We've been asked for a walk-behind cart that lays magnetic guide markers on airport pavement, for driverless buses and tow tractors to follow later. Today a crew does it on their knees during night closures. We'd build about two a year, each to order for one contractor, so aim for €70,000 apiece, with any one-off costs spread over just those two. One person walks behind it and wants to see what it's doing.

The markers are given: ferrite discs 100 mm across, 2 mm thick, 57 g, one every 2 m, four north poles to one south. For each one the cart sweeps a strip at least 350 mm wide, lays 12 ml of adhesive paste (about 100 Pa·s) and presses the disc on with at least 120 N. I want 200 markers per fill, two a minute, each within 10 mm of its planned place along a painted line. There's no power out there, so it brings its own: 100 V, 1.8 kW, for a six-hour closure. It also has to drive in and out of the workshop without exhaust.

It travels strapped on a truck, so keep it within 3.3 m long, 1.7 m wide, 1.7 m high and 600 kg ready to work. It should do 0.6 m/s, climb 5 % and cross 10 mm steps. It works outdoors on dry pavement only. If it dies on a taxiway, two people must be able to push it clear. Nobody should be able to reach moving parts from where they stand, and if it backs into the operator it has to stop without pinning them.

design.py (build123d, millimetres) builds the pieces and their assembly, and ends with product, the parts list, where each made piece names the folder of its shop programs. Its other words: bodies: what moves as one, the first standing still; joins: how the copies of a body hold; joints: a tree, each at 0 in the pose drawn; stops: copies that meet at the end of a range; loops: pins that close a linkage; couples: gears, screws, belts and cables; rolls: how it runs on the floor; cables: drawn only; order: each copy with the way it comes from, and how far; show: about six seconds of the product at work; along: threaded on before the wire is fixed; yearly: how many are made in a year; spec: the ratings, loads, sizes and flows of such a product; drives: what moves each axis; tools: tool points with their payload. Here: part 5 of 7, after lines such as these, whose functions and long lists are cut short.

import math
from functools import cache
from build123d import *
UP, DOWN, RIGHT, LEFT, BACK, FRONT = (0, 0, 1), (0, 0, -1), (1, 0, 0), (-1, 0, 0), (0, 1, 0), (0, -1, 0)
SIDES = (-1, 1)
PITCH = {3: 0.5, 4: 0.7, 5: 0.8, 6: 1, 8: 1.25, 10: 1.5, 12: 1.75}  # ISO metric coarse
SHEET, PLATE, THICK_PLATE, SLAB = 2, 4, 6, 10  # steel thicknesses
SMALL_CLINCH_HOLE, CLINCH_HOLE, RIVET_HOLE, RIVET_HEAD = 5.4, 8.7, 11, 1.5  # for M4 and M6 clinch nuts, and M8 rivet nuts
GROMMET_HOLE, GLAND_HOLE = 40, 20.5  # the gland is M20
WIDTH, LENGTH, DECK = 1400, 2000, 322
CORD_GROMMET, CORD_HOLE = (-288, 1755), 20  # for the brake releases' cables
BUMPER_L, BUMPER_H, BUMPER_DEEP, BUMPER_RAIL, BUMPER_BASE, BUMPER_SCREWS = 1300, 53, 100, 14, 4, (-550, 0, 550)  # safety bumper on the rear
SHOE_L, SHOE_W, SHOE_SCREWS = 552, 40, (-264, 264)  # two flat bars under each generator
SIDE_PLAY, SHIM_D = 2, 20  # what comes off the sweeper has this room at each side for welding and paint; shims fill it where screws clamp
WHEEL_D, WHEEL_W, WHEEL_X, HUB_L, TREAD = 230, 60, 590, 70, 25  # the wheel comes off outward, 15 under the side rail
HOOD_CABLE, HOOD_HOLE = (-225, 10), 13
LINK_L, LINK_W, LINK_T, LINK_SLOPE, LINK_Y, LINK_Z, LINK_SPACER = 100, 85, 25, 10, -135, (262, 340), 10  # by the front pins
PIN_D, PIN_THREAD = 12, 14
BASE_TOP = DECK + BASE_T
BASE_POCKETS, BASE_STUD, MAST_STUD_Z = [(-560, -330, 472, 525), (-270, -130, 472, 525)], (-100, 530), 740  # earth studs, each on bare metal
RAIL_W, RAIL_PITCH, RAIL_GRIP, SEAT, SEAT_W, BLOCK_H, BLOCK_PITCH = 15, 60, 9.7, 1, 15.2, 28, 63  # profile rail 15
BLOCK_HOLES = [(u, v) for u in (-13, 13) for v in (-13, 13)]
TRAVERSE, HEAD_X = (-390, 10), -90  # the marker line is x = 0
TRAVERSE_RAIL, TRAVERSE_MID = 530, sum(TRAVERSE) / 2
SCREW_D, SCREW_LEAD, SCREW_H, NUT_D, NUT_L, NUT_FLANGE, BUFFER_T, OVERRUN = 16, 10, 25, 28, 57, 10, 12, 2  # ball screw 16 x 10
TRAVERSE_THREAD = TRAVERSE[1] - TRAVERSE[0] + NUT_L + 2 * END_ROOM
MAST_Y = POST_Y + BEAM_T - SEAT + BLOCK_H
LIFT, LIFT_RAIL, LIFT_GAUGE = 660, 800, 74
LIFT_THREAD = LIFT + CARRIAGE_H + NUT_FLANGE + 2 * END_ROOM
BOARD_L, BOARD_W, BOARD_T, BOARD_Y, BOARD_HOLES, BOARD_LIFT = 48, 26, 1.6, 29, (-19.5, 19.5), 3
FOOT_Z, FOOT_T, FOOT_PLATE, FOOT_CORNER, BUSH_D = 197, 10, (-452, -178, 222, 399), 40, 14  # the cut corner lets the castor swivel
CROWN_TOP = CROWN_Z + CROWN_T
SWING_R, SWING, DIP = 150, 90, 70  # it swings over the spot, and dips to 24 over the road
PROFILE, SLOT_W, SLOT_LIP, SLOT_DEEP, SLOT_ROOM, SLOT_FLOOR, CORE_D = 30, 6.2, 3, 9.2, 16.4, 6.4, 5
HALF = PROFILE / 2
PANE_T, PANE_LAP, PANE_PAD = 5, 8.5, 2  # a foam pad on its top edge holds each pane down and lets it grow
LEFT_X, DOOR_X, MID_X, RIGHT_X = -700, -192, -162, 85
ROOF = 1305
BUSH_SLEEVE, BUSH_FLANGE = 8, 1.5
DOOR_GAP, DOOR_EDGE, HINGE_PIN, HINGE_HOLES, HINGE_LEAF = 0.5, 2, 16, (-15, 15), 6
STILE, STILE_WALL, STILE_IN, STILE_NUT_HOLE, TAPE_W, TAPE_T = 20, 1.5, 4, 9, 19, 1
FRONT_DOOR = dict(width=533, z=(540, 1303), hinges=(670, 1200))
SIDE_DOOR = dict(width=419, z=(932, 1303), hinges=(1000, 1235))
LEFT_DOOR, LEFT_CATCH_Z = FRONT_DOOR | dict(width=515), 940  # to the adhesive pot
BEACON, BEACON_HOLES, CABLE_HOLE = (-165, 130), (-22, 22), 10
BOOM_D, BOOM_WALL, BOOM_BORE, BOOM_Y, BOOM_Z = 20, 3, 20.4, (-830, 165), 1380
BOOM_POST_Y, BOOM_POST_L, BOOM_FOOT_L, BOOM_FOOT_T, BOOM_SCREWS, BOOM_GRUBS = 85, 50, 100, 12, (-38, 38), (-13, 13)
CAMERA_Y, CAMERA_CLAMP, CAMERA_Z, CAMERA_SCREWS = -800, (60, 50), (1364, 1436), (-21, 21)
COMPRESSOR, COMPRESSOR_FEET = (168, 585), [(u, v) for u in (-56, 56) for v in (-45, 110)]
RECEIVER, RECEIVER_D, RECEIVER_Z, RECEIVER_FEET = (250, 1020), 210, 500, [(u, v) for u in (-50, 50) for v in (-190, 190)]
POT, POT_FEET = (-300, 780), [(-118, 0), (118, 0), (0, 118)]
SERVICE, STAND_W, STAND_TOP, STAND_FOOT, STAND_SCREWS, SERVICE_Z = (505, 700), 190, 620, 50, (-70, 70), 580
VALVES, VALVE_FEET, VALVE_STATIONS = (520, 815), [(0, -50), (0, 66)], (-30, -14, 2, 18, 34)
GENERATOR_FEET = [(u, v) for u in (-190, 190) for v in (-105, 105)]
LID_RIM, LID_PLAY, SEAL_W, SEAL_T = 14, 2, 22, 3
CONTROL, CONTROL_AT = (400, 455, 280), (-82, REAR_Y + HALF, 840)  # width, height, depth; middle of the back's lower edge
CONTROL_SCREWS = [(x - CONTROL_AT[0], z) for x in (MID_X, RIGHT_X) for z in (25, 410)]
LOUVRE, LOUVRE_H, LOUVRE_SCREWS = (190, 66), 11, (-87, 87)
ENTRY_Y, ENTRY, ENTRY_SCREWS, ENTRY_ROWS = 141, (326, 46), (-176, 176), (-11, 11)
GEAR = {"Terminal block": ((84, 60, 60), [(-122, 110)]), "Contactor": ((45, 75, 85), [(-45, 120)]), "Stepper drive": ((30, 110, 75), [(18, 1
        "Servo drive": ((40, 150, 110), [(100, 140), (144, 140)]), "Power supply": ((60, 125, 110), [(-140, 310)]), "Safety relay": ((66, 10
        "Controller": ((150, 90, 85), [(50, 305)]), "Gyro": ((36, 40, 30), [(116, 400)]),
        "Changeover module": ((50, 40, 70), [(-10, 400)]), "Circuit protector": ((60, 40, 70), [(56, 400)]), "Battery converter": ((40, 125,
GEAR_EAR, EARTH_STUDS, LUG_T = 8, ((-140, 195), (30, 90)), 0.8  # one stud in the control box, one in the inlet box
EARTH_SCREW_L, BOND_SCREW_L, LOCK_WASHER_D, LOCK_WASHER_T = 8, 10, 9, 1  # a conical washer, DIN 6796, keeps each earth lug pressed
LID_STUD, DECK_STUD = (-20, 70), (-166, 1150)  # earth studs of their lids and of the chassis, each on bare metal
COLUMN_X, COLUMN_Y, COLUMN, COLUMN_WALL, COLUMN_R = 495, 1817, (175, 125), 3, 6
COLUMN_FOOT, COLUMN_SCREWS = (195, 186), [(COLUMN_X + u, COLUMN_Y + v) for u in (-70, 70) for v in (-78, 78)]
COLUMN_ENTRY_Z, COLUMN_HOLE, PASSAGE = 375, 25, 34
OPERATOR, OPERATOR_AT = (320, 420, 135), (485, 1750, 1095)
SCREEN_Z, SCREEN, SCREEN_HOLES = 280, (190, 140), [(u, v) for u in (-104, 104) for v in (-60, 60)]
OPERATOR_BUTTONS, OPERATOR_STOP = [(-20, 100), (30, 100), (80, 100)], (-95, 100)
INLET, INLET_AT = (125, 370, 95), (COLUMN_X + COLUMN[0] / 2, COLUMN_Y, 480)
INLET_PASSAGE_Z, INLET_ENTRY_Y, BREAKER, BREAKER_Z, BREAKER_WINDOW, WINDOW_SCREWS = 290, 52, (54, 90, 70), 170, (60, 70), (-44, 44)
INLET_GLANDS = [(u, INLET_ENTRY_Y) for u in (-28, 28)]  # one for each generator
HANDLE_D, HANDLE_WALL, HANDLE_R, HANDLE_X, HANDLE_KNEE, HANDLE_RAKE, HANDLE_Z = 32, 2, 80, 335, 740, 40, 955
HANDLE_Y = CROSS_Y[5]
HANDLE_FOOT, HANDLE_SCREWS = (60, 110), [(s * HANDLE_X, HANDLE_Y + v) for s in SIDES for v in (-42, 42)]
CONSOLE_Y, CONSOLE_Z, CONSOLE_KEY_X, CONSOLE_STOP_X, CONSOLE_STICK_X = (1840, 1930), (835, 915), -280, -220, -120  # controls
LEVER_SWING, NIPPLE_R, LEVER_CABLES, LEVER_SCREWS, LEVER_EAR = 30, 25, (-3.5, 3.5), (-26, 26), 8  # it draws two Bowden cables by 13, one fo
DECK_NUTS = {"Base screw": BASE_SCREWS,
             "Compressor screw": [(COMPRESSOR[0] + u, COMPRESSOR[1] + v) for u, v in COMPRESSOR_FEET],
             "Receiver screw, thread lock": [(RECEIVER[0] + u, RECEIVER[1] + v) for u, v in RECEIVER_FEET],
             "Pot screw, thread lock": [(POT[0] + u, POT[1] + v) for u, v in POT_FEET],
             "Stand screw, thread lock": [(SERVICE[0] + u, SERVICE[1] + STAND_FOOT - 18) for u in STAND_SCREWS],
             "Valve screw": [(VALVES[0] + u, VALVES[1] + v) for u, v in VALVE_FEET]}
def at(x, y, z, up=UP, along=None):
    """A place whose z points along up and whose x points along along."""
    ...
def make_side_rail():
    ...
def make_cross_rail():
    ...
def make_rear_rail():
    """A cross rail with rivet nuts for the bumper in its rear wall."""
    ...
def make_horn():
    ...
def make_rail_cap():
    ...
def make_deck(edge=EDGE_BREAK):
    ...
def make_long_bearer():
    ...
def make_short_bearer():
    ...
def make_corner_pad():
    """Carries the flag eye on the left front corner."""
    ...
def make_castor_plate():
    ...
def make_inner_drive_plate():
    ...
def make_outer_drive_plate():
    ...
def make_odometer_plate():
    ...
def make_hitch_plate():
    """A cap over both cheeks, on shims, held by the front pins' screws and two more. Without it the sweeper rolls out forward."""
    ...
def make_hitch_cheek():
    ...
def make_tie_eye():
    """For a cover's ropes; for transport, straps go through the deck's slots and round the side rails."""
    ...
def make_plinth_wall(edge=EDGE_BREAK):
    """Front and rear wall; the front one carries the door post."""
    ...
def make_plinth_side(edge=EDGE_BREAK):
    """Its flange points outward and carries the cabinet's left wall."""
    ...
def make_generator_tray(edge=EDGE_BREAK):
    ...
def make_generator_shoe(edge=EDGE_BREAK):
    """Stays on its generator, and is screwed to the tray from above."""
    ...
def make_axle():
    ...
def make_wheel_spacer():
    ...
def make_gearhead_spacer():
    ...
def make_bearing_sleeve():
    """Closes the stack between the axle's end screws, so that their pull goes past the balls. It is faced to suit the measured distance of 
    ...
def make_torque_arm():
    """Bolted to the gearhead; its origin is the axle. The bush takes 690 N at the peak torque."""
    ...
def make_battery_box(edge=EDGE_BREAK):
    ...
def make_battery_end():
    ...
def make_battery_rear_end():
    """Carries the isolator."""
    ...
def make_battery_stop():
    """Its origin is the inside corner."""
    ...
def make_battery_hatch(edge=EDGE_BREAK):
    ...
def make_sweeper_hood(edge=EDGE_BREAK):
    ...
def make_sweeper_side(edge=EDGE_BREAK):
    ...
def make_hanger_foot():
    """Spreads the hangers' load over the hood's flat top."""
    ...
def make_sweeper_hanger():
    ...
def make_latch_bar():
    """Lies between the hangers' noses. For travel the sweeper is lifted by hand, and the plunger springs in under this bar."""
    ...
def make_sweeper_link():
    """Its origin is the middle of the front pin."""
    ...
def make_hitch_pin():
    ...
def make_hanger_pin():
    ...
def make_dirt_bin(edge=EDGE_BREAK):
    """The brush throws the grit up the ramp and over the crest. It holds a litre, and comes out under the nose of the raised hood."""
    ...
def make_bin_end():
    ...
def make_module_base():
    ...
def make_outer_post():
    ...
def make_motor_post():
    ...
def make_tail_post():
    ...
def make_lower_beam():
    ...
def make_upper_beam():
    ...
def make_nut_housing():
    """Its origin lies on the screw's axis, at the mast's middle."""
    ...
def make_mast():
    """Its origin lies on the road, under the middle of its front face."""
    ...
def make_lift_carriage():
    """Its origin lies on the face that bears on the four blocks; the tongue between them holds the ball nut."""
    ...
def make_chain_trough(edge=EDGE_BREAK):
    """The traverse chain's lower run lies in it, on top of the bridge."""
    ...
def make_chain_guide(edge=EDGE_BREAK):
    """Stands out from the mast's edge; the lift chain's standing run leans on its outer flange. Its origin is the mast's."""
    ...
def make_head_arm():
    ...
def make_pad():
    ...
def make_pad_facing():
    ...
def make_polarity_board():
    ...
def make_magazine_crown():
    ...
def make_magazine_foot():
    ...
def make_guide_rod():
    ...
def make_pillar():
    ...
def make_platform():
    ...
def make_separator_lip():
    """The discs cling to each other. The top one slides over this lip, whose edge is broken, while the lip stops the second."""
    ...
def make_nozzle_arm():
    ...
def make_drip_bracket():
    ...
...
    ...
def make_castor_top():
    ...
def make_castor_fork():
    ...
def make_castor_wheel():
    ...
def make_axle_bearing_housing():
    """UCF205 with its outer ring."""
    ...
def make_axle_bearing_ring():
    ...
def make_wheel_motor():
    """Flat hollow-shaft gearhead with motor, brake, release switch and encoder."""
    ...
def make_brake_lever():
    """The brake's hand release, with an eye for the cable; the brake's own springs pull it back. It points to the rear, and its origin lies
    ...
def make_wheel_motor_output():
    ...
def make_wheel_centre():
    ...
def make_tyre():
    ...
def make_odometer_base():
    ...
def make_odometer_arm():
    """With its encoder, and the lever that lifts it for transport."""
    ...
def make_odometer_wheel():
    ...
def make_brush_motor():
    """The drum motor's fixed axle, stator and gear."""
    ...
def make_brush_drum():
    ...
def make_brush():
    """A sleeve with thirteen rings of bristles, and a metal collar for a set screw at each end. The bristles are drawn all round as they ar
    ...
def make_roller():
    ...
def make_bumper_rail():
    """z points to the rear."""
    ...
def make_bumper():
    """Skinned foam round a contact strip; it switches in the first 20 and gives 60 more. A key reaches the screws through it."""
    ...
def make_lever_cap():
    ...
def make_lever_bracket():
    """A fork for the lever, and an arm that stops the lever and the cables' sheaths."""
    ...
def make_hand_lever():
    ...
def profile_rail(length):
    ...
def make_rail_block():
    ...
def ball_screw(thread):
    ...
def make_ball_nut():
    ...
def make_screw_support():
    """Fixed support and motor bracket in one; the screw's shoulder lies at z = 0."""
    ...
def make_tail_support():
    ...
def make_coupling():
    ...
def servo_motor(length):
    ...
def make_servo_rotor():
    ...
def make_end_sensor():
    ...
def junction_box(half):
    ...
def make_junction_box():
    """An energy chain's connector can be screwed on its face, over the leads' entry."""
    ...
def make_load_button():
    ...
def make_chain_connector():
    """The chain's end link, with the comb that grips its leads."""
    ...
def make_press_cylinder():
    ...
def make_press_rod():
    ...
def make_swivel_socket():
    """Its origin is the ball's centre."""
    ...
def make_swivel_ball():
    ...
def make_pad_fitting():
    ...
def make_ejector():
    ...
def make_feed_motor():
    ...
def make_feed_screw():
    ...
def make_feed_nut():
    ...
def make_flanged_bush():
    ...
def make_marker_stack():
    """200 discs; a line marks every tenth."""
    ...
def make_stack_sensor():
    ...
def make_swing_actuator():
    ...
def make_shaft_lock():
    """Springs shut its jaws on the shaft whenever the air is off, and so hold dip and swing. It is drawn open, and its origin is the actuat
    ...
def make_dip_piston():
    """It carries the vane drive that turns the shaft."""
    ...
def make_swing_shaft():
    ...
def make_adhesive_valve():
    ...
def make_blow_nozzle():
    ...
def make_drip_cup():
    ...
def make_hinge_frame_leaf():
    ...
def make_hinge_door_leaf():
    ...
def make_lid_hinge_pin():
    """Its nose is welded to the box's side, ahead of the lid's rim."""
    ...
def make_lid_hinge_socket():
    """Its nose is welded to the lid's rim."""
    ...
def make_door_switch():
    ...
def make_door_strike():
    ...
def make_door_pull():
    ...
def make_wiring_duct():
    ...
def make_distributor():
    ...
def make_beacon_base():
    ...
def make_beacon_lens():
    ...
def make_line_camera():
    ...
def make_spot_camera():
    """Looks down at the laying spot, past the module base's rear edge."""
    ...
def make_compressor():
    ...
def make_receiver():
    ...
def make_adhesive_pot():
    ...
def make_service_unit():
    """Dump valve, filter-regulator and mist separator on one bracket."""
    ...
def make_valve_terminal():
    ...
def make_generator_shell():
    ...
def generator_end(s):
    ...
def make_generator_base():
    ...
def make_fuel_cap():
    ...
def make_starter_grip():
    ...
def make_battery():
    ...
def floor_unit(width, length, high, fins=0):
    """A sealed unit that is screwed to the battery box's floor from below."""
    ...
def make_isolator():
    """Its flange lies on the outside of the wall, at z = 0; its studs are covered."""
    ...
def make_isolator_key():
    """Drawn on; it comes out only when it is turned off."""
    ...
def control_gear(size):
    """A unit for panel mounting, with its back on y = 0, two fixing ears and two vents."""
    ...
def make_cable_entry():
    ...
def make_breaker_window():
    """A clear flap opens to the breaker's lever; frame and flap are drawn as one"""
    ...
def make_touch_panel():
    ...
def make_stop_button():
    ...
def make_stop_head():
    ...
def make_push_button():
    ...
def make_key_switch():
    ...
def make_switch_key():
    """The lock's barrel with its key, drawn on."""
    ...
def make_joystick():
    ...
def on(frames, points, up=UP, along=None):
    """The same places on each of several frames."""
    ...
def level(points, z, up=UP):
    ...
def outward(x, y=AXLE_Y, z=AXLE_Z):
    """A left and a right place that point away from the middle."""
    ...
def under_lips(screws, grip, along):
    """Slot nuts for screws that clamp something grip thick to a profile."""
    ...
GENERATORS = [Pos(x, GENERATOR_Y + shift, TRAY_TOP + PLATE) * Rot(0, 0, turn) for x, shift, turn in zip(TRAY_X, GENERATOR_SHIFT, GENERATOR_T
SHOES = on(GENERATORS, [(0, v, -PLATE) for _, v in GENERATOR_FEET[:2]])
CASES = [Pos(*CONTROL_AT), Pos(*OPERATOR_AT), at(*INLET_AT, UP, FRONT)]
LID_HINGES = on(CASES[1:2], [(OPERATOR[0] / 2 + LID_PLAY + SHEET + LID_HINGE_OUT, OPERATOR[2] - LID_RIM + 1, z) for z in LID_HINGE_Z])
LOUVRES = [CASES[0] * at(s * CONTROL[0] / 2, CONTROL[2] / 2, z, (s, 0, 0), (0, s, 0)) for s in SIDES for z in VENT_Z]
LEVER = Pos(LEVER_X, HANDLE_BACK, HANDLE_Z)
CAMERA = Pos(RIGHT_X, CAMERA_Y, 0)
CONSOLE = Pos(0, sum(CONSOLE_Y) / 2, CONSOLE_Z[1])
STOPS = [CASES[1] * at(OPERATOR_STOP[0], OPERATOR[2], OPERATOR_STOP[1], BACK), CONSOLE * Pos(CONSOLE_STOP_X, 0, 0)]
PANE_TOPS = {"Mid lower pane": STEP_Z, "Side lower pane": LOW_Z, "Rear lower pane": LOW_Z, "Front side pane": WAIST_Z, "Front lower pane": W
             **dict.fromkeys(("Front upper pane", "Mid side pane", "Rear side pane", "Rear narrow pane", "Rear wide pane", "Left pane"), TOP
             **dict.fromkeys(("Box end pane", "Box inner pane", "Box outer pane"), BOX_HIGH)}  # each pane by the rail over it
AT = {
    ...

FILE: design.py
    "Beacon screw": level([(BEACON[0] + u, BEACON[1]) for u in BEACON_HOLES], ROOF, DOWN),
    "Boom post": [Pos(RIGHT_X, BOOM_POST_Y, ROOF)],
    "Boom post screw": level([(RIGHT_X, BOOM_POST_Y + v) for v in BOOM_SCREWS], ROOF + BOOM_FOOT_T),
    "Boom": [at(RIGHT_X, BOOM_Y[0], BOOM_Z, BACK)],
    "Boom cap": [at(RIGHT_X, y, BOOM_Z, way) for y, way in zip(BOOM_Y, (FRONT, BACK))],
    "Boom grub screw, thread lock": [*level([(RIGHT_X, BOOM_POST_Y + v) for v in BOOM_GRUBS], BOOM_Z + BOOM_D / 2 + 10), CAMERA * at(BOOM_D / 2 + 10, CAMERA_CLAMP[1] / 4, BOOM_Z, RIGHT)],
    "Camera clamp": on([CAMERA], [(0, 0, BOOM_Z)]),
    "Camera visor": on([CAMERA], [(0, 0, CAMERA_Z[1])]),
    "Line camera": on([CAMERA], [(0, 0, CAMERA_Z[0])]),
    "Camera screw": on([CAMERA], [(u, 0, CAMERA_Z[1] + SHEET) for u in CAMERA_SCREWS]),
    # air, adhesive and power
    "Compressor": [Pos(*COMPRESSOR, DECK)],
    "Air receiver": [Pos(*RECEIVER, DECK)],
    "Adhesive pot": [Pos(*POT, DECK)],
    "Service stand": [Pos(*SERVICE, DECK)],
    "Air service unit": [Pos(*SERVICE, SERVICE_Z)],
    "Service unit screw, thread lock": [at(SERVICE[0] + u, SERVICE[1] + PLATE, SERVICE_Z, BACK) for u in STAND_SCREWS],
    "Valve terminal": [Pos(*VALVES, DECK)],
    **{name: level(DECK_NUTS[name], DECK + grip) for name, grip in (("Compressor screw", 6), ("Receiver screw, thread lock", 4), ("Pot screw, thread lock", 4), ("Stand screw, thread lock", PLATE), ("Valve screw", 6))},
    "Column screw, thread lock": level(COLUMN_SCREWS, DECK + SLAB),
    "Handle screw, thread lock": level(HANDLE_SCREWS, DECK + SLAB),
    **{name: GENERATORS for name in ("Generator shell", "Generator outlet cover", "Generator silencer cover", "Generator base", "Fuel cap", "Starter grip")},
    "Generator shoe": SHOES,
    "Generator nut": on(GENERATORS, [(u, v, -PLATE) for u, v in GENERATOR_FEET], DOWN),
    "Shoe screw, thread lock": on(SHOES, [(u, 0, PLATE) for u in SHOE_SCREWS]),
    # controls
    "Control shell": CASES[:1],
    "Control right side": on(CASES[:1], [(0, 0, CONTROL[1] / 2)]),
    "Control left side": on(CASES[:1], [(0, 0, CONTROL[1] / 2)]),
    "Control lid": CASES[:1],
    "Control seal": CASES[:1],
    "Louvre": LOUVRES,
    "Louvre screw": on(LOUVRES, [(u, 0, SHEET) for u in LOUVRE_SCREWS]),
    "Louvre nut": on(LOUVRES, [(u, 0, -SHEET) for u in LOUVRE_SCREWS], DOWN),
    "Control box screw": on(CASES[:1], [(x, SHEET, z) for x, z in CONTROL_SCREWS], BACK),
    **{name: on(CASES[:1], [(x, SHEET, z) for x, z in places]) for name, (_, places) in GEAR.items()},
    "Gear nut": on(CASES[:1], [(x, 0, z) for x, z in CONTROL_NUTS], FRONT) + on(CASES[2:], [(x, 0, z) for x, z in INLET_NUTS], FRONT),
    "Gear screw": on(CASES[:1], [(x, SHEET + 4, z) for x, z in CONTROL_NUTS[:-1]], BACK) + on(CASES[2:], [(x, SHEET + 4, z) for x, z in INLET_NUTS[:-1]], BACK),
    "Earth lug": [case * at(x, SHEET, z, BACK, LEFT) for case, (x, z) in zip(CASES[::2], EARTH_STUDS)]
    + [case * at(LID_STUD[0], size[2] - SHEET, LID_STUD[1], FRONT) for case, size in zip(CASES[::2], (CONTROL, INLET))] + [at(*DECK_STUD, DECK, UP, LEFT)]
    + [at(*BASE_STUD, BASE_TOP, UP, LEFT), at(HEAD_X, MAST_Y, MAST_STUD_Z, FRONT)],
    "Entry nut": on(CASES[:1], [(x, ENTRY_Y, SHEET) for x in ENTRY_SCREWS]),
    "Cable entry": on(CASES[:1], [(0, ENTRY_Y, 0)]),
    "Entry screw": on(CASES[:1], [(x, ENTRY_Y, -12) for x in ENTRY_SCREWS], DOWN),
    "Lid screw": [p * at(x, size[2], z, BACK) for p, size in zip(CASES, (CONTROL, OPERATOR, INLET)) for x, z in lid_screws(size)],
    "Column head": CASES[1:2],
    "Column": [Pos(COLUMN_X, COLUMN_Y, 0)],
    "Column grommet": [at(COLUMN_X + s * (COLUMN[0] / 2 - COLUMN_WALL), COLUMN_Y, z, (s, 0, 0)) for s, z in zip(SIDES, (COLUMN_ENTRY_Z, INLET_AT[2] + INLET_PASSAGE_Z))],
    "Column foot": [Pos(COLUMN_X, COLUMN_Y, DECK)],
    "Operator shell": CASES[1:2],
    "Operator side": [CASES[1] * at(0, 0, OPERATOR[1] / 2, (0, 0, s), (s, 0, 0)) for s in SIDES],
    "Operator lid": CASES[1:2],
    "Operator seal": CASES[1:2],
    "Lid hinge pin": LID_HINGES,
    "Lid hinge socket": LID_HINGES,
    "Touch panel": on(CASES[1:2], [(0, OPERATOR[2], SCREEN_Z)], BACK),
    "Touch panel screw": on(CASES[1:2], [(u, OPERATOR[2] - SHEET, SCREEN_Z + v) for u, v in SCREEN_HOLES], FRONT),
    "Push button": on(CASES[1:2], [(x, OPERATOR[2], z) for x, z in OPERATOR_BUTTONS], BACK),
    "Emergency stop button": STOPS,
    "Emergency stop head": STOPS,
    "Joystick": on([CONSOLE], [(CONSOLE_STICK_X, 0, 0)]),
    "Key switch": on([CONSOLE], [(CONSOLE_KEY_X, 0, 0)]),
    "Switch key": on([CONSOLE], [(CONSOLE_KEY_X, 0, 0)]),
    "Inlet shell": CASES[2:],
    "Inlet side": [CASES[2] * at(0, 0, INLET[1] / 2, (0, 0, s), (s, 0, 0)) for s in SIDES],
    "Inlet lid": CASES[2:],
    "Inlet seal": CASES[2:],
    "Mains gland": on(CASES[2:], [(x, y, 0) for x, y in INLET_GLANDS], DOWN),
    "Gland nut": on(CASES[2:], [(x, y, SHEET) for x, y in INLET_GLANDS]),
    "Breaker window": on(CASES[2:], [(0, INLET[2], BREAKER_Z)], BACK),
    "Window screw": on(CASES[2:], [(0, INLET[2] - SHEET, BREAKER_Z + v) for v in WINDOW_SCREWS], FRONT),
    "Leakage breaker": on(CASES[2:], [(0, SHEET, BREAKER_Z)]),
    "Handle": [Pos(0, HANDLE_Y, 0)],
    "Handle foot": [Pos(s * HANDLE_X, HANDLE_Y, DECK) for s in SIDES],
    "Console": [CONSOLE],
    "Console end": outward(HANDLE_X - HANDLE_D / 2 - PLATE, sum(CONSOLE_Y) / 2, sum(CONSOLE_Z) / 2),
    "Lever bracket": [LEVER],
    "Hand lever": [LEVER],
    "Lever cap": [LEVER],
    "Lever screw": on([LEVER], [(0, v, LEVER_EAR) for v in LEVER_SCREWS]),
}
AT["Pane pad"] = [p * at(0, top - p.position.Z - HALF + SLOT_DEEP, 0, BACK) for name, top in PANE_TOPS.items() for p in AT[name]]
AT["Roof screw"] = on(AT["Roof bush"], [(0, 0, BUSH_FLANGE)])
AT["Hinge door screw"] = on(AT["Stile nut"], [(0, 0, RIVET_HEAD + HINGE_LEAF)])
AT["Skirt screw"] = on(AT["Skirt bush"], [(0, 0, BUSH_FLANGE)])
AT["Skirt nut"] = under_lips(AT["Skirt screw"][:2], PANE_T + BUSH_FLANGE, RIGHT) + under_lips(AT["Skirt screw"][2:], PANE_T + BUSH_FLANGE, BACK)
AT["Lid nut"] = on(AT["Lid screw"], [(0, 0, -2 * SHEET - SEAL_T)], DOWN)
AT["Earth nut"] = on(AT["Earth lug"][2:5], [(0, 0, -SHEET)], DOWN)
AT["Earth screw"] = on(AT["Earth lug"][:5], [(0, 0, LUG_T)])
AT["Bond screw"] = on(AT["Earth lug"][5:], [(0, 0, LUG_T)])
AT["Button nut"] = on(AT["Push button"] + STOPS + AT["Joystick"] + AT["Key switch"], [(0, 0, -SHEET)], DOWN)
AT["Hinge nut"] = under_lips(AT["Hinge frame screw"], HINGE_LEAF, UP)
AT["Switch nut"] = under_lips(AT["Switch screw"][:2], 12, RIGHT) + under_lips(AT["Switch screw"][2:], 12, UP)
AT["Duct nut"] = under_lips(AT["Duct screw"], 2, UP) + under_lips(AT["Distributor screw"] + AT["Spot camera screw"], 12, UP)
AT["Boom nut"] = under_lips(AT["Boom post screw"], BOOM_FOOT_T, BACK)
AT["Control box nut"] = under_lips(AT["Control box screw"], SHEET, UP)


def placed(name, piece):
    return [place * piece for place in AT[name]]


if __name__ == "__main__":
    assembly = Compound(children=[
        *placed("Side rail", make_side_rail()),  # Side rail
        *placed("Cross rail", make_cross_rail()),  # Cross rail
        *placed("Rear rail", make_rear_rail()),  # Rear rail
        *placed("Horn", make_horn()),  # Horn
        *placed("Rail cap", make_rail_cap()),  # Rail cap
        *placed("Deck", make_deck()),  # Deck
        *placed("Long bearer", make_long_bearer()),  # Long bearer
        *placed("Short bearer", make_short_bearer()),  # Short bearer
        *placed("Corner pad", make_corner_pad()),  # Corner pad
        *placed("Eye bolt", make_eye_bolt()),  # Eye bolt
        *placed("Castor plate", make_castor_plate()),  # Castor plate
        *placed("Inner drive plate", make_inner_drive_plate()),  # Inner drive plate
        *placed("Outer drive plate", make_outer_drive_plate()),  # Outer drive plate
        *placed("Odometer plate", make_odometer_plate()),  # Odometer plate
        *placed("Hitch plate", make_hitch_plate()),  # Hitch plate
        *placed("Hitch cheek", make_hitch_cheek()),  # Hitch cheek
        *placed("Tie eye", make_tie_eye()),  # Tie eye
        *placed("Plinth wall", make_plinth_wall()),  # Plinth wall
        *placed("Plinth side", make_plinth_side()),  # Plinth side
        *placed("Generator tray", make_generator_tray()),  # Generator tray
        *placed("Deck nut", make_clinch_nut()),  # Deck nut
        *placed("Tray nut", make_clinch_nut()),  # Tray nut
        *placed("Rivet nut", make_rivet_nut()),  # Rivet nut
        *placed("Grommet", grommet(GROMMET_HOLE, SHEET)),  # Grommet
        *placed("Cord grommet", grommet(CORD_HOLE, SHEET)),  # Cord grommet
        *placed("Bumper rail", make_bumper_rail()),  # Bumper rail
        *placed("Bumper", make_bumper()),  # Bumper
        *placed("Bumper screw, thread lock", cap_screw(8, 25)),  # Bumper screw, thread lock
        *placed("Castor top", make_castor_top()),  # Castor top
        *placed("Castor fork", make_castor_fork()),  # Castor fork
        *placed("Castor wheel", make_castor_wheel()),  # Castor wheel
        *placed("Castor bolt, thread lock", cap_screw(10, 16)),  # Castor bolt, thread lock
        *placed("Axle bearing housing", make_axle_bearing_housing()),  # Axle bearing housing
        *placed("Axle bearing ring", make_axle_bearing_ring()),  # Axle bearing ring
        *placed("Bearing bolt", cap_screw(10, 25)),  # Bearing bolt
        *placed("Bearing grub screw", grub_screw(6, 5)),  # Bearing grub screw
        *placed("Axle", make_axle()),  # Axle
        *placed("Axle key", make_key()),  # Axle key
        *placed("Wheel spacer", make_wheel_spacer()),  # Wheel spacer
        *placed("Gearhead spacer", make_gearhead_spacer()),  # Gearhead spacer
        *placed("Bearing sleeve", make_bearing_sleeve()),  # Bearing sleeve
        *placed("Wheel motor", make_wheel_motor()),  # Wheel motor
        *placed("Wheel motor output", make_wheel_motor_output()),  # Wheel motor output
        *placed("Brake lever", make_brake_lever()),  # Brake lever
        *placed("Torque arm", make_torque_arm()),  # Torque arm
        *placed("Torque bush", make_torque_bush()),  # Torque bush
        *placed("Torque screw, thread lock", cap_screw(10, 30)),  # Torque screw, thread lock
        *placed("Gearhead bolt", cap_screw(8, 90)),  # Gearhead bolt
        *placed("Wheel centre", make_wheel_centre()),  # Wheel centre
        *placed("Tyre", make_tyre()),  # Tyre
        *placed("Axle washer", ring(36, 8.5, 4)),  # Axle washer
        *placed("Axle screw, thread lock", cap_screw(8, 20)),  # Axle screw, thread lock
        *placed("Odometer base", make_odometer_base()),  # Odometer base
        *placed("Odometer arm", make_odometer_arm()),  # Odometer arm
        *placed("Odometer wheel", make_odometer_wheel()),  # Odometer wheel
        *placed("Odometer screw", cap_screw(6, 16)),  # Odometer screw
        *placed("Battery box", make_battery_box()),  # Battery box
        *placed("Battery end", make_battery_end()),  # Battery end
        *placed("Battery rear end", make_battery_rear_end()),  # Battery rear end
        *placed("Isolator", make_isolator()),  # Isolator
        *placed("Isolator key", make_isolator_key()),  # Isolator key
        *placed("Isolator screw, thread lock", button_screw(6, 10)),  # Isolator screw, thread lock
        *placed("Battery stop", make_battery_stop()),  # Battery stop
        *placed("Box nut", make_clinch_nut()),  # Box nut
        *placed("Battery", make_battery()),  # Battery
        *placed("Battery strap", make_battery_strap()),  # Battery strap
        *placed("Battery hatch", make_battery_hatch()),  # Battery hatch

        *placed("Hatch screw", button_screw(6, 10)),  # Hatch screw
        *placed("Charger", floor_unit(190, 110, 55, 9)),  # Charger
        *placed("Wheel drive", floor_unit(110, 150, 45, 6)),  # Wheel drive
        *placed("Main contactor", floor_unit(70, 50, 70)),  # Main contactor
        *placed("Main fuse", floor_unit(80, 40, 30)),  # Main fuse
        *placed("Floor screw, thread lock", button_screw(4, 8)),  # Floor screw, thread lock
        *placed("Battery box washer", ring(24, 8.4, 2)),  # Battery box washer
        *placed("Battery box bolt, thread lock", cap_screw(8, 25)),  # Battery box bolt, thread lock
        *placed("Drip bracket", make_drip_bracket()),  # Drip bracket
        *placed("Drip screw, thread lock", button_screw(6, 12)),  # Drip screw, thread lock
        *placed("Drip cup", make_drip_cup()),  # Drip cup
        *placed("Sweeper hood", make_sweeper_hood()),  # Sweeper hood
        *placed("Sweeper side", make_sweeper_side()),  # Sweeper side
        *placed("Hanger foot", make_hanger_foot()),  # Hanger foot
        *placed("Sweeper hanger", make_sweeper_hanger()),  # Sweeper hanger
        *placed("Latch bar", make_latch_bar()),  # Latch bar
        *placed("Dirt bin", make_dirt_bin()),  # Dirt bin
        *placed("Bin end", make_bin_end()),  # Bin end
        *placed("Bin lip", make_bin_lip()),  # Bin lip
        *placed("Bin screw", make_thumb_screw()),  # Bin screw
        *placed("Brush motor", make_brush_motor()),  # Brush motor
        *placed("Brush drum", make_brush_drum()),  # Brush drum
        *placed("Hood grommet", grommet(HOOD_HOLE, SHEET)),  # Hood grommet
        *placed("Brush", make_brush()),  # Brush
        *placed("Brush grub screw, thread lock", grub_screw(6, 10)),  # Brush grub screw, thread lock
        *placed("Brush screw, thread lock", cap_screw(8, 16)),  # Brush screw, thread lock
        *placed("Brush shim", ring(SHIM_D, 8.4, SIDE_PLAY)),  # Brush shim
        *placed("Roller", make_roller()),  # Roller
        *placed("Roller screw, thread lock", make_shoulder_screw()),  # Roller screw, thread lock
        *placed("Roller nut", hex_nut(6, 10, 5.2)),  # Roller nut
        *placed("Sweeper link", make_sweeper_link()),  # Sweeper link
        *placed("Link bush", make_flanged_bush()),  # Link bush
        *placed("Link spacer", ring(20, PIN_D + 0.2, LINK_SPACER)),  # Link spacer
        *placed("Hanger pin", make_hanger_pin()),  # Hanger pin
        *placed("Hitch pin", make_hitch_pin()),  # Hitch pin
        *placed("Pin screw, thread lock", button_screw(6, 16)),  # Pin screw, thread lock
        *placed("Hitch bolt", button_screw(6, 20)),  # Hitch bolt
        *placed("Hitch screw, thread lock", button_screw(6, 10)),  # Hitch screw, thread lock
        *placed("Hitch shim", ring(SHIM_D, 6.4, SIDE_PLAY)),  # Hitch shim
        *placed("Latch body", make_latch_body()),  # Latch body
        *placed("Latch plunger", make_latch_plunger()),  # Latch plunger
        *placed("Latch nut", hex_nut(16, 24, 8)),  # Latch nut
        *placed("Module base", make_module_base()),  # Module base
        *placed("Base screw", cap_screw(6, 25)),  # Base screw
        *placed("Outer post", make_outer_post()),  # Outer post
        *placed("Motor post", make_motor_post()),  # Motor post
        *placed("Tail post", make_tail_post()),  # Tail post
        *placed("Post bolt", cap_screw(8, 25)),  # Post bolt
        *placed("Lower beam", make_lower_beam()),  # Lower beam
        *placed("Upper beam", make_upper_beam()),  # Upper beam
        *placed("Beam bolt", cap_screw(8, 25)),  # Beam bolt
        *placed("Dowel", make_dowel()),  # Dowel
        *placed("Traverse rail", profile_rail(TRAVERSE_RAIL)),  # Traverse rail
        *placed("Traverse block", make_rail_block()),  # Traverse block
        *placed("Traverse rail screw", cap_screw(4, 20)),  # Traverse rail screw
        *placed("Lift rail", profile_rail(LIFT_RAIL)),  # Lift rail
        *placed("Lift block", make_rail_block()),  # Lift block
        *placed("Lift rail screw", cap_screw(4, 20)),  # Lift rail screw
        *placed("Traverse screw", ball_screw(TRAVERSE_THREAD)),  # Traverse screw
        *placed("Traverse nut", make_ball_nut()),  # Traverse nut
        *placed("Lift screw", ball_screw(LIFT_THREAD)),  # Lift screw
        *placed("Lift nut", make_ball_nut()),  # Lift nut
        *placed("Nut screw", cap_screw(5, 20)),  # Nut screw
        *placed("Screw support", make_screw_support()),  # Screw support
        *placed("Support outer rings", ring(28, 18.1, 0, -22)),  # Support outer rings
        *placed("Support inner rings", ring(18, 12, 0, -22)),  # Support inner rings
        *placed("Lock nut", ring(19, 12, -22, -34)),  # Lock nut
        *placed("Coupling", make_coupling()),  # Coupling
        *placed("Support screw", cap_screw(5, 30)),  # Support screw
        *placed("Tail support", make_tail_support()),  # Tail support
        *placed("Tail outer ring", ring(26, 15.2, 8)),  # Tail outer ring
        *placed("Tail inner ring", ring(15.1, 10, 8)),  # Tail inner ring
        *placed("Tail circlip", make_tail_circlip()),  # Tail circlip
        *placed("Tail screw", cap_screw(6, 30)),  # Tail screw
        *placed("Buffer", ring(28, 19, BUFFER_T)),  # Buffer
        *placed("Traverse servo motor", servo_motor(85)),  # Traverse servo motor
        *placed("Traverse servo rotor", make_servo_rotor()),  # Traverse servo rotor
        *placed("Lift servo motor", servo_motor(112)),  # Lift servo motor
        *placed("Lift servo rotor", make_servo_rotor()),  # Lift servo rotor
        *placed("Servo screw", cap_screw(4, 12)),  # Servo screw
        *placed("Nut housing", make_nut_housing()),  # Nut housing
        *placed("Mast", make_mast()),  # Mast
        *placed("Mast screw", cap_screw(4, 12)),  # Mast screw
        *placed("Housing screw", cap_screw(6, 20)),  # Housing screw
        *placed("Lift carriage", make_lift_carriage()),  # Lift carriage
        *placed("Carriage screw", cap_screw(4, 30)),  # Carriage screw
        *placed("End sensor", make_end_sensor()),  # End sensor
        *placed("Sensor nut", hex_nut(8, 13, 4)),  # Sensor nut
        *placed("Junction box", make_junction_box()),  # Junction box
        *placed("Load button", make_load_button()),  # Load button
        *placed("Junction screw", cap_screw(4, 16)),  # Junction screw
        *placed("Chain trough", make_chain_trough()),  # Chain trough
        *placed("Trough screw", button_screw(4, 10)),  # Trough screw
        *placed("Chain guide", make_chain_guide()),  # Chain guide
        *placed("Guide screw, thread lock", button_screw(4, 10)),  # Guide screw, thread lock
        *placed("Chain connector", make_chain_connector()),  # Chain connector
        *placed("Connector screw", cap_screw(4, 12)),  # Connector screw
        *placed("Connector nut", make_small_clinch_nut()),  # Connector nut
        *placed("Head arm", make_head_arm()),  # Head arm
        *placed("Arm screw", cap_screw(6, 40)),  # Arm screw
        *placed("Head junction box", junction_box(30)),  # Head junction box
        *placed("Ejector", make_ejector()),  # Ejector
        *placed("Ejector screw", cap_screw(4, 16)),  # Ejector screw
        *placed("Press cylinder", make_press_cylinder()),  # Press cylinder
        *placed("Press rod", make_press_rod()),  # Press rod
        *placed("Cylinder screw", cap_screw(5, 45)),  # Cylinder screw
        *placed("Swivel socket", make_swivel_socket()),  # Swivel socket
        *placed("Swivel ball", make_swivel_ball()),  # Swivel ball
        *placed("Vacuum pad", make_pad()),  # Vacuum pad
        *placed("Pad facing", make_pad_facing()),  # Pad facing
        *placed("Pad fitting", make_pad_fitting()),  # Pad fitting
        *placed("Board spacer", ring(6, 3.2, BOARD_LIFT)),  # Board spacer
        *placed("Polarity board", make_polarity_board()),  # Polarity board
        *placed("Board screw", cap_screw(3, 10)),  # Board screw
        *placed("Pillar", make_pillar()),  # Pillar
        *placed("Magazine crown", make_magazine_crown()),  # Magazine crown
        *placed("Crown bolt", cap_screw(8, 30)),  # Crown bolt
        *placed("Magazine foot", make_magazine_foot()),  # Magazine foot
        *placed("Guide rod", make_guide_rod()),  # Guide rod
        *placed("Rod top screw", cap_screw(4, 16)),  # Rod top screw
        *placed("Rod foot screw", cap_screw(4, 20)),  # Rod foot screw
        *placed("Platform", make_platform()),  # Platform
        *placed("Guide bush", make_flanged_bush()),  # Guide bush
        *placed("Feed stepper motor", make_feed_motor()),  # Feed stepper motor
        *placed("Feed screw", make_feed_screw()),  # Feed screw
        *placed("Feed nut", make_feed_nut()),  # Feed nut
        *placed("Feed nut screw", cap_screw(4, 16)),  # Feed nut screw
        *placed("Stepper screw", cap_screw(4, 16)),  # Stepper screw
        *placed("Feed bush", make_flanged_bush()),  # Feed bush
        *placed("Marker stack", make_marker_stack()),  # Marker stack
        *placed("Separator lip", make_separator_lip()),  # Separator lip
        *placed("Lip screw, thread lock", button_screw(4, 10)),  # Lip screw, thread lock
        *placed("Stack sensor", make_stack_sensor()),  # Stack sensor
        *placed("Stack sensor screw", cap_screw(3, 20)),  # Stack sensor screw
        *placed("Swing actuator", make_swing_actuator()),  # Swing actuator
        *placed("Dip piston", make_dip_piston()),  # Dip piston
        *placed("Swing shaft", make_swing_shaft()),  # Swing shaft
        *placed("Actuator screw", cap_screw(5, 25)),  # Actuator screw
        *placed("Shaft lock", make_shaft_lock()),  # Shaft lock
        *placed("Shaft lock screw", cap_screw(4, 16)),  # Shaft lock screw
        *placed("Nozzle arm", make_nozzle_arm()),  # Nozzle arm
        *placed("Nozzle clamp screw", cap_screw(4, 30)),  # Nozzle clamp screw
        *placed("Adhesive valve", make_adhesive_valve()),  # Adhesive valve
        *placed("Blow nozzle", make_blow_nozzle()),  # Blow nozzle
        *placed("Door post", make_door_post()),  # Door post
        *placed("Front post", make_front_post()),  # Front post
        *placed("Corner post", make_corner_post()),  # Corner post
        *placed("Rear post", make_rear_post()),  # Rear post
        *placed("Side post", make_side_post()),  # Side post
        *placed("Back post", make_back_post()),  # Back post
        *placed("Left post", make_left_post()),  # Left post
        *placed("Box post", make_box_post()),  # Box post
        *placed("Door rail", make_door_rail()),  # Door rail
        *placed("Bay rail", make_bay_rail()),  # Bay rail
        *placed("Front side rail", make_front_side_rail()),  # Front side rail
        *placed("Mid side rail", make_mid_side_rail()),  # Mid side rail
        *placed("Rear side rail", make_rear_side_rail()),  # Rear side rail
        *placed("Rear sill", make_rear_sill()),  # Rear sill
        *placed("Rear top rail", make_rear_top_rail()),  # Rear top rail
        *placed("Left rail", make_left_rail()),  # Left rail
        *placed("Right top rail", make_right_top_rail()),  # Right top rail
        *placed("Box end rail", make_box_end_rail()),  # Box end rail
        *placed("Box side rail", make_box_side_rail()),  # Box side rail
        *placed("Joint screw, thread lock", button_screw(6, 16)),  # Joint screw, thread lock
        *placed("Post foot screw, thread lock", button_screw(6, 14)),  # Post foot screw, thread lock
        *placed("Post head screw", cap_screw(6, 35)),  # Post head screw
        *placed("Front lower pane", make_front_lower_pane()),  # Front lower pane
        *placed("Front upper pane", make_front_upper_pane()),  # Front upper pane
        *placed("Front side pane", make_front_side_pane()),  # Front side pane
        *placed("Mid side pane", make_mid_side_pane()),  # Mid side pane
        *placed("Mid lower pane", make_mid_lower_pane()),  # Mid lower pane
        *placed("Side lower pane", make_side_lower_pane()),  # Side lower pane
        *placed("Rear lower pane", make_rear_lower_pane()),  # Rear lower pane
        *placed("Rear side pane", make_rear_side_pane()),  # Rear side pane
        *placed("Rear narrow pane", make_rear_narrow_pane()),  # Rear narrow pane
        *placed("Rear wide pane", make_rear_wide_pane()),  # Rear wide pane
        *placed("Left pane", make_left_pane()),  # Left pane
        *placed("Front skirt", make_front_skirt()),  # Front skirt
        *placed("Side skirt", make_side_skirt()),  # Side skirt
        *placed("Skirt bush", make_pane_bush()),  # Skirt bush
        *placed("Box end pane", make_box_end_pane()),  # Box end pane
        *placed("Box inner pane", make_box_inner_pane()),  # Box inner pane
        *placed("Box outer pane", make_box_outer_pane()),  # Box outer pane
        *placed("Box lid", make_box_lid()),  # Box lid
        *placed("Roof", make_roof()),  # Roof
        *placed("Roof bush", make_pane_bush()),  # Roof bush
        *placed("Front door", make_front_door()),  # Front door
        *placed("Side door", make_side_door()),  # Side door
        *placed("Left door", make_left_door()),  # Left door
        *placed("Hinge stile", make_hinge_stile()),  # Hinge stile
        *placed("Free stile", make_free_stile()),  # Free stile
        *placed("Side hinge stile", make_side_hinge_stile()),  # Side hinge stile
        *placed("Side free stile", make_side_free_stile()),  # Side free stile
        *placed("Front door rail", make_front_door_rail()),  # Front door rail
        *placed("Side door rail", make_side_door_rail()),  # Side door rail
        *placed("Left door rail", make_left_door_rail()),  # Left door rail
        *placed("Front door tape", door_tape(FRONT_DOOR)),  # Front door tape
        *placed("Side door tape", door_tape(SIDE_DOOR)),  # Side door tape
        *placed("Left door tape", door_tape(LEFT_DOOR)),  # Left door tape
        *placed("Hinge frame leaf", make_hinge_frame_leaf()),  # Hinge frame leaf
        *placed("Hinge door leaf", make_hinge_door_leaf()),  # Hinge door leaf
        *placed("Hinge frame screw", button_screw(6, 14)),  # Hinge frame screw
        *placed("Stile nut", make_stile_nut()),  # Stile nut
        *placed("Door switch", make_door_switch()),  # Door switch
        *placed("Door strike", make_door_strike()),  # Door strike
        *placed("Door pull", make_door_pull()),  # Door pull
        *placed("Switch screw", cap_screw(6, 20)),  # Switch screw
        *placed("Pull screw", cap_screw(4, 16)),  # Pull screw
        *placed("Wiring duct", make_wiring_duct()),  # Wiring duct
        *placed("Duct screw", button_screw(6, 10)),  # Duct screw
        *placed("Sensor distributor", make_distributor()),  # Sensor distributor
        *placed("Distributor screw", cap_screw(6, 20)),  # Distributor screw
        *placed("Spot camera", make_spot_camera()),  # Spot camera
        *placed("Spot camera screw", cap_screw(6, 20)),  # Spot camera screw
        *placed("Beacon base", make_beacon_base()),  # Beacon base
        *placed("Beacon lens", make_beacon_lens()),  # Beacon lens
        *placed("Beacon screw", button_screw(4, 12)),  # Beacon screw
        *placed("Boom post", make_boom_post()),  # Boom post
        *placed("Boom post screw", cap_screw(6, 20)),  # Boom post screw
        *placed("Boom", make_boom()),  # Boom
        *placed("Boom cap", make_boom_cap()),  # Boom cap
        *placed("Boom grub screw, thread lock", grub_screw(6, 10)),  # Boom grub screw, thread lock
        *placed("Camera clamp", make_camera_clamp()),  # Camera clamp
        *placed("Camera visor", make_camera_visor()),  # Camera visor
        *placed("Line camera", make_line_camera()),  # Line camera
        *placed("Camera screw", cap_screw(6, 90)),  # Camera screw
        *placed("Compressor", make_compressor()),  # Compressor
        *placed("Air receiver", make_receiver()),  # Air receiver
        *placed("Adhesive pot", make_adhesive_pot()),  # Adhesive pot
        *placed("Service stand", make_service_stand()),  # Service stand
        *placed("Air service unit", make_service_unit()),  # Air service unit
        *placed("Service unit screw, thread lock", cap_screw(6, 12)),  # Service unit screw, thread lock
        *placed("Valve terminal", make_valve_terminal()),  # Valve terminal
        *placed("Compressor screw", cap_screw(6, 16)),  # Compressor screw
        *placed("Receiver screw, thread lock", cap_screw(6, 12)),  # Receiver screw, thread lock
        *placed("Pot screw, thread lock", cap_screw(6, 12)),  # Pot screw, thread lock
        *placed("Stand screw, thread lock", cap_screw(6, 12)),  # Stand screw, thread lock
        *placed("Valve screw", cap_screw(6, 16)),  # Valve screw
        *placed("Column screw, thread lock", cap_screw(8, 20)),  # Column screw, thread lock
        *placed("Handle screw, thread lock", cap_screw(8, 20)),  # Handle screw, thread lock
        *placed("Generator shell", make_generator_shell()),  # Generator shell
        *placed("Generator outlet cover", generator_end(1)),  # Generator outlet cover
        *placed("Generator silencer cover", generator_end(-1)),  # Generator silencer cover
        *placed("Generator base", make_generator_base()),  # Generator base
        *placed("Fuel cap", make_fuel_cap()),  # Fuel cap
        *placed("Starter grip", make_starter_grip()),  # Starter grip
        *placed("Generator shoe", make_generator_shoe()),  # Generator shoe
        *placed("Generator nut", hex_nut(8, 13, 6.8, 2.4)),  # Generator nut
        *placed("Shoe screw, thread lock", cap_screw(6, 12)),  # Shoe screw, thread lock
        *placed("Control shell", make_control_shell()),  # Control shell
        *placed("Control right side", make_control_right_side()),  # Control right side
        *placed("Control left side", make_control_left_side()),  # Control left side
        *placed("Control lid", make_control_lid()),  # Control lid
        *placed("Control seal", lid_seal(CONTROL)),  # Control seal
        *placed("Louvre", make_louvre()),  # Louvre
        *placed("Louvre screw", button_screw(4, 8)),  # Louvre screw
        *placed("Louvre nut", make_small_clinch_nut()),  # Louvre nut
        *placed("Control box screw", button_screw(6, 10)),  # Control box screw
        *placed("Terminal block", control_gear(GEAR["Terminal block"][0])),  # Terminal block
        *placed("Contactor", control_gear(GEAR["Contactor"][0])),  # Contactor
        *placed("Stepper drive", control_gear(GEAR["Stepper drive"][0])),  # Stepper drive
        *placed("Servo drive", control_gear(GEAR["Servo drive"][0])),  # Servo drive
        *placed("Power supply", control_gear(GEAR["Power supply"][0])),  # Power supply
        *placed("Safety relay", control_gear(GEAR["Safety relay"][0])),  # Safety relay
        *placed("Controller", control_gear(GEAR["Controller"][0])),  # Controller
        *placed("Gyro", control_gear(GEAR["Gyro"][0])),  # Gyro
        *placed("Changeover module", control_gear(GEAR["Changeover module"][0])),  # Changeover module
        *placed("Battery converter", control_gear(GEAR["Battery converter"][0])),  # Battery converter
        *placed("Circuit protector", control_gear(GEAR["Circuit protector"][0])),  # Circuit protector
        *placed("Gear nut", make_small_clinch_nut()),  # Gear nut
        *placed("Gear screw", button_screw(4, 10)),  # Gear screw
        *placed("Earth lug", make_earth_lug()),  # Earth lug
        *placed("Entry nut", make_small_clinch_nut()),  # Entry nut
        *placed("Cable entry", make_cable_entry()),  # Cable entry
        *placed("Entry screw", cap_screw(4, 16)),  # Entry screw
        *placed("Lid screw", button_screw(4, 10)),  # Lid screw
        *placed("Column head", make_column_head()),  # Column head
        *placed("Column", make_column()),  # Column
        *placed("Column grommet", grommet(COLUMN_HOLE, COLUMN_WALL)),  # Column grommet
        *placed("Column foot", make_column_foot()),  # Column foot
        *placed("Operator shell", make_operator_shell()),  # Operator shell
        *placed("Operator side", make_operator_side()),  # Operator side
        *placed("Operator lid", make_operator_lid()),  # Operator lid
        *placed("Operator seal", lid_seal(OPERATOR)),  # Operator seal
        *placed("Lid hinge pin", make_lid_hinge_pin()),  # Lid hinge pin
        *placed("Lid hinge socket", make_lid_hinge_socket()),  # Lid hinge socket
        *placed("Touch panel", make_touch_panel()),  # Touch panel
        *placed("Touch panel screw", button_screw(4, 8)),  # Touch panel screw
        *placed("Push button", make_push_button()),  # Push button
        *placed("Emergency stop button", make_stop_button()),  # Emergency stop button
        *placed("Emergency stop head", make_stop_head()),  # Emergency stop head
        *placed("Joystick", make_joystick()),  # Joystick
        *placed("Key switch", make_key_switch()),  # Key switch
        *placed("Switch key", make_switch_key()),  # Switch key
        *placed("Inlet shell", make_inlet_shell()),  # Inlet shell
        *placed("Inlet side", make_inlet_side()),  # Inlet side
        *placed("Inlet lid", make_inlet_lid()),  # Inlet lid
        *placed("Inlet seal", lid_seal(INLET)),  # Inlet seal
        *placed("Mains gland", make_mains_gland()),  # Mains gland
        *placed("Gland nut", hex_nut(20, 26, 6)),  # Gland nut
        *placed("Breaker window", make_breaker_window()),  # Breaker window
        *placed("Window screw", button_screw(4, 10)),  # Window screw
        *placed("Leakage breaker", control_gear(BREAKER)),  # Leakage breaker
        *placed("Handle", make_handle()),  # Handle
        *placed("Handle foot", make_handle_foot()),  # Handle foot
        *placed("Console", make_console()),  # Console
        *placed("Console end", make_console_end()),  # Console end
        *placed("Lever bracket", make_lever_bracket()),  # Lever bracket
        *placed("Hand lever", make_hand_lever()),  # Hand lever
        *placed("Lever cap", make_lever_cap()),  # Lever cap
        *placed("Lever screw", cap_screw(5, 20)),  # Lever screw
        *placed("Pane pad", make_pane_pad()),  # Pane pad
        *placed("Roof screw", button_screw(6, 16)),  # Roof screw
        *placed("Hinge door screw", button_screw(6, 25)),  # Hinge door screw
        *placed("Skirt screw", button_screw(6, 14)),  # Skirt screw
        *placed("Skirt nut", make_slot_nut()),  # Skirt nut
        *placed("Lid nut", make_small_clinch_nut()),  # Lid nut
        *placed("Earth nut", make_small_clinch_nut()),  # Earth nut
        *placed("Earth screw", earth_screw(EARTH_SCREW_L)),  # Earth screw
        *placed("Bond screw", earth_screw(BOND_SCREW_L)),  # Bond screw
        *placed("Button nut", ring(29, 22, 6)),  # Button nut
        *placed("Hinge nut", make_slot_nut()),  # Hinge nut
        *placed("Switch nut", make_slot_nut()),  # Switch nut
        *placed("Duct nut", make_slot_nut()),  # Duct nut
        *placed("Boom nut", make_slot_nut()),  # Boom nut
        *placed("Control box nut", make_slot_nut()),  # Control box nut
    ])


# ---------------------------------------------------------------- make or buy
def made(material, finish, *names):
    return {name: {"folder": name.lower().replace(" ", "_"), "material": material, "finish": finish} for name in names}


def standard(size, *names):
    return {name: {"bought": size} for name in names}


def unit(name, material, finish, grams, *threads):
    return {"bought": name, "material": material, "finish": finish, "grams": grams, "threads": [t for group in threads for t in group]}


def inside(d, depth, points, up=UP, pitch=None):
    return [{"male": False, "d": d, "pitch": pitch or PITCH[d], "from": list(p), "to": list(Vector(p) - Vector(up) * depth)} for p in points]


def outside(d, length, top, pitch=None):
    return [{**thread, "male": True} for thread in inside(d, length, [top], UP, pitch)]


def screw_set(length):
    name = f"ball screw and nut 16 x 10, thread {length} long, 10.8 kN"
    return (unit(name, "bearing steel", "bright steel", round(1.45 * length + 45), outside(SCREW_D, length, (0, 0, length), SCREW_LEAD), outside(12, 14, (0, 0, -22), 1)),
            unit(name, "bearing steel", "grey steel", 241, inside(SCREW_D, NUT_L, [(0, 0, NUT_L - NUT_FLANGE)], pitch=SCREW_LEAD)))


IVORY = "#c9cab8 paint"
CASTOR = "swivel castor 200 x 50 with polyurethane tread, 235 high, 300 kg"
UCF = "four-bolt ball bearing unit UCF205, sealed"
GEARMOTOR = "brushless gear motor 24 V 400 W, 3000 rpm, hollow-shaft gearbox 50:1, 48 N m, with encoder and spring brake 1.3 N m with self-returning hand release and release switch"
WHEEL = f"keyed drive wheel {WHEEL_D} x {WHEEL_W}, bore 25, solid rubber, 270 kg"
HAND_LEVER = "hand lever for two Bowden cables, without lock, for tube 32"
SAFETY_BUMPER = f"safety bumper {BUMPER_H} x {BUMPER_DEEP} x {BUMPER_L} on an aluminium rail, two channels, overtravel 60, IP65"
KEYED_ISOLATOR = "battery isolator switch 24 V 250 A with removable key, IP67"
KEY_SWITCH = "panel key switch 22 mm, 2 positions, maintained, 2 NO"
MEASURING = "measuring wheel 300 mm on a spring arm, with encoder 24 V"
DRUM = "brushless drum motor 24 V 80 W with driver, planetary gearbox and encoder, 300 rpm, 2 N m, drum 64"
PLUNGER = "index plunger M16 x 1.5, pin 8, travel 8, with rest position"
GUIDE = "profile rail and carriage 15, standard, {} long, 11.4 kN"
SUPPORT = "fixed support unit 12 with paired angular-contact bearings and bracket for a 40 mm servo"
TAIL = "floating support unit BF12 with ball bearing 6000"
SERVO = "servo motor 100 V 100 W, 3000 rpm, 0.32 N m, with absolute encoder"
BRAKED_SERVO = SERVO + " and spring brake 0.32 N m"
CYLINDER = "guided air cylinder 25 x 50 with rod lock and two position switches"
SWIVEL = "ball swivel M8 for vacuum pads, 5 degrees"
STEPPER = f"lead screw stepper motor NEMA 23 x 56, 24 V 3 A, 1.2 N m, Tr12 x 2, {CROWN_TOP - FOOT_Z} long, with absolute encoder"
ACTUATOR = f"pneumatic swivel and linear actuator, bore 30, 90 degrees, 2 N m, stroke {DIP}, with stops and four position switches"
HINGE = "aluminium offset door hinge 50 x 56 for profile 30, offset 28"
LAMP = "LED beacon 24 V 3 W, amber"
GENERATOR = "portable inverter generator 100 V 1.8 kVA with parallel socket, 21 kg"
STOP = "latching emergency stop button for a 22.3 hole, two channels"
PLAIN_BUSH = unit("flanged plain bush 12 x 14 x 10, flange 20, plastic", "acetal (POM)", "black plastic", 1)
PANE_BUSH = unit("flanged spacer bush 6.4 x 8 x 5, flange 18", "stainless steel", "stainless steel", 3)
SLOT_NUT = unit("T-slot nut for profile, slot 6, M6, steel", "mild steel", "zinc steel", 6.1, inside(6, 5, [(0, 0, 0)]))
SEAL = unit("self-adhesive closed-cell EPDM sponge strip 22 x 4.5, cut to length", "foam", "black rubber", 22)
TAPE = unit(f"double-sided acrylic foam tape {TAPE_W} x {TAPE_T}, cut to length", "foam", "grey plastic", 37)
FLOOR_THREADS = inside(4, 9, [(s * 25, 0, 0) for s in SIDES], DOWN)
BLOCK_THREADS = inside(4, 5, [(u, v, BLOCK_H) for u, v in BLOCK_HOLES])
BUTTON_THREAD = outside(22, 13, (0, 0, 0), 1.5)

PIECES = {
    **made("mild steel S235", IVORY, "Side rail", "Cross rail", "Rear rail", "Horn", "Rail cap", "Deck", "Long bearer", "Short bearer", "Corner pad", "Castor plate",
           "Inner drive plate", "Outer drive plate", "Odometer plate", "Hitch plate", "Hitch cheek", "Tie eye", "Plinth wall", "Plinth side", "Generator tray",
           "Battery box", "Battery end", "Battery rear end", "Battery stop", "Battery hatch", "Service stand", "Column", "Column head", "Column foot", "Operator shell", "Operator side", "Operator lid",
           "Inlet shell", "Inlet side", "Inlet lid", "Handle", "Handle foot", "Console", "Console end"),
    **made("mild steel S235", "#1d2026 paint", "Sweeper hood", "Sweeper side", "Hanger foot", "Sweeper hanger", "Latch bar", "Dirt bin", "Bin end", "Drip bracket"),
    **made("mild steel S235", "#6a6a6e paint", "Control shell", "Control right side", "Control left side", "Control lid"),
    **made("stainless steel 303", "stainless steel", "Wheel spacer", "Gearhead spacer", "Guide rod", "Hitch pin", "Hanger pin"),
    **made("stainless steel 420", "stainless steel", "Axle"),
    **made("stainless steel 304", "stainless steel", "Separator lip", "Bearing sleeve"),
    **made("aluminium 6061-T6", "aluminium", "Module base", "Outer post", "Motor post", "Tail post", "Lower beam", "Upper beam", "Nut housing", "Mast", "Lift carriage",
           "Head arm", "Vacuum pad", "Pillar", "Magazine crown", "Magazine foot", "Platform", "Nozzle arm", "Boom post", "Torque arm", "Sweeper link"),
    **made("aluminium 6061-T6", "#d2a820 paint", "Camera clamp"),
    **made("alloy steel 42CrMo4", "#d2a820 paint", "Boom"),
    **made("aluminium 5052-H32", "#9a9ca6 paint", "Camera visor"),
    **made("aluminium 5052-H32", "aluminium", "Generator shoe", "Chain trough", "Chain guide"),
    **made("aluminium 6063-T6", "aluminium", "Door post", "Front post", "Corner post", "Rear post", "Side post", "Back post", "Left post", "Box post", "Door rail",
           "Bay rail", "Front side rail", "Mid side rail", "Rear side rail", "Rear sill", "Rear top rail", "Left rail", "Right top rail", "Box end rail", "Box side rail",
           "Hinge stile", "Free stile", "Side hinge stile", "Side free stile", "Front door rail", "Side door rail", "Left door rail"),
    **made("PC", "clear", "Front lower pane", "Front upper pane", "Front side pane", "Mid side pane", "Mid lower pane", "Side lower pane", "Rear lower pane", "Rear side pane", "Rear narrow pane",
           "Rear wide pane", "Left pane", "Box end pane", "Box inner pane", "Box outer pane", "Box lid", "Roof", "Front door", "Side door", "Left door", "Front skirt",
           "Side skirt"),
    **made("silicone", "#b8502c plastic", "Pad facing"),
    **made("FR4", "green", "Polarity board"),
    **standard("ISO4762 M3x10", "Board screw"),
    **standard("ISO4762 M3x20", "Stack sensor screw"),
    **standard("ISO4762 M4x12", "Mast screw", "Servo screw", "Connector screw"),
    **standard("ISO4762 M4x16", "Junction screw", "Ejector screw", "Rod top screw", "Feed nut screw", "Stepper screw", "Pull screw", "Entry screw", "Shaft lock screw"),
    **standard("ISO4762 M4x20", "Traverse rail screw", "Lift rail screw", "Rod foot screw"),
    **standard("ISO4762 M4x30", "Carriage screw", "Nozzle clamp screw"),
    **standard("ISO4762 M5x20", "Nut screw", "Lever screw"),
    **standard("ISO4762 M5x25", "Actuator screw"),
    **standard("ISO4762 M5x30", "Support screw"),
    **standard("ISO4762 M5x45", "Cylinder screw"),
    **standard("ISO4762 M6x12", "Receiver screw, thread lock", "Pot screw, thread lock", "Stand screw, thread lock", "Service unit screw, thread lock", "Shoe screw, thread lock"),
    **standard("ISO4762 M6x16", "Odometer screw", "Compressor screw", "Valve screw"),
    **standard("ISO4762 M6x20", "Housing screw", "Switch screw", "Distributor screw", "Spot camera screw", "Boom post screw"),
    **standard("ISO4762 M6x25", "Base screw"),
    **standard("ISO4762 M6x30", "Tail screw"),
    **standard("ISO4762 M6x35", "Post head screw"),
    **standard("ISO4762 M6x40", "Arm screw"),
    **standard("ISO4762 M6x90", "Camera screw"),
    **standard("ISO4762 M8x16", "Brush screw, thread lock"),
    **standard("ISO4762 M8x20", "Axle screw, thread lock", "Column screw, thread lock", "Handle screw, thread lock"),
    **standard("ISO4762 M8x25", "Battery box bolt, thread lock", "Post bolt", "Beam bolt", "Bumper screw, thread lock"),
    **standard("ISO4762 M8x30", "Crown bolt"),
    **standard("ISO4762 M8x90", "Gearhead bolt"),
    **standard("ISO4762 M10x16", "Castor bolt, thread lock"),
    **standard("ISO4762 M10x25", "Bearing bolt"),
    **standard("ISO4762 M10x30", "Torque screw, thread lock"),
    **standard("ISO7380 M4x8", "Floor screw, thread lock", "Louvre screw", "Touch panel screw"),
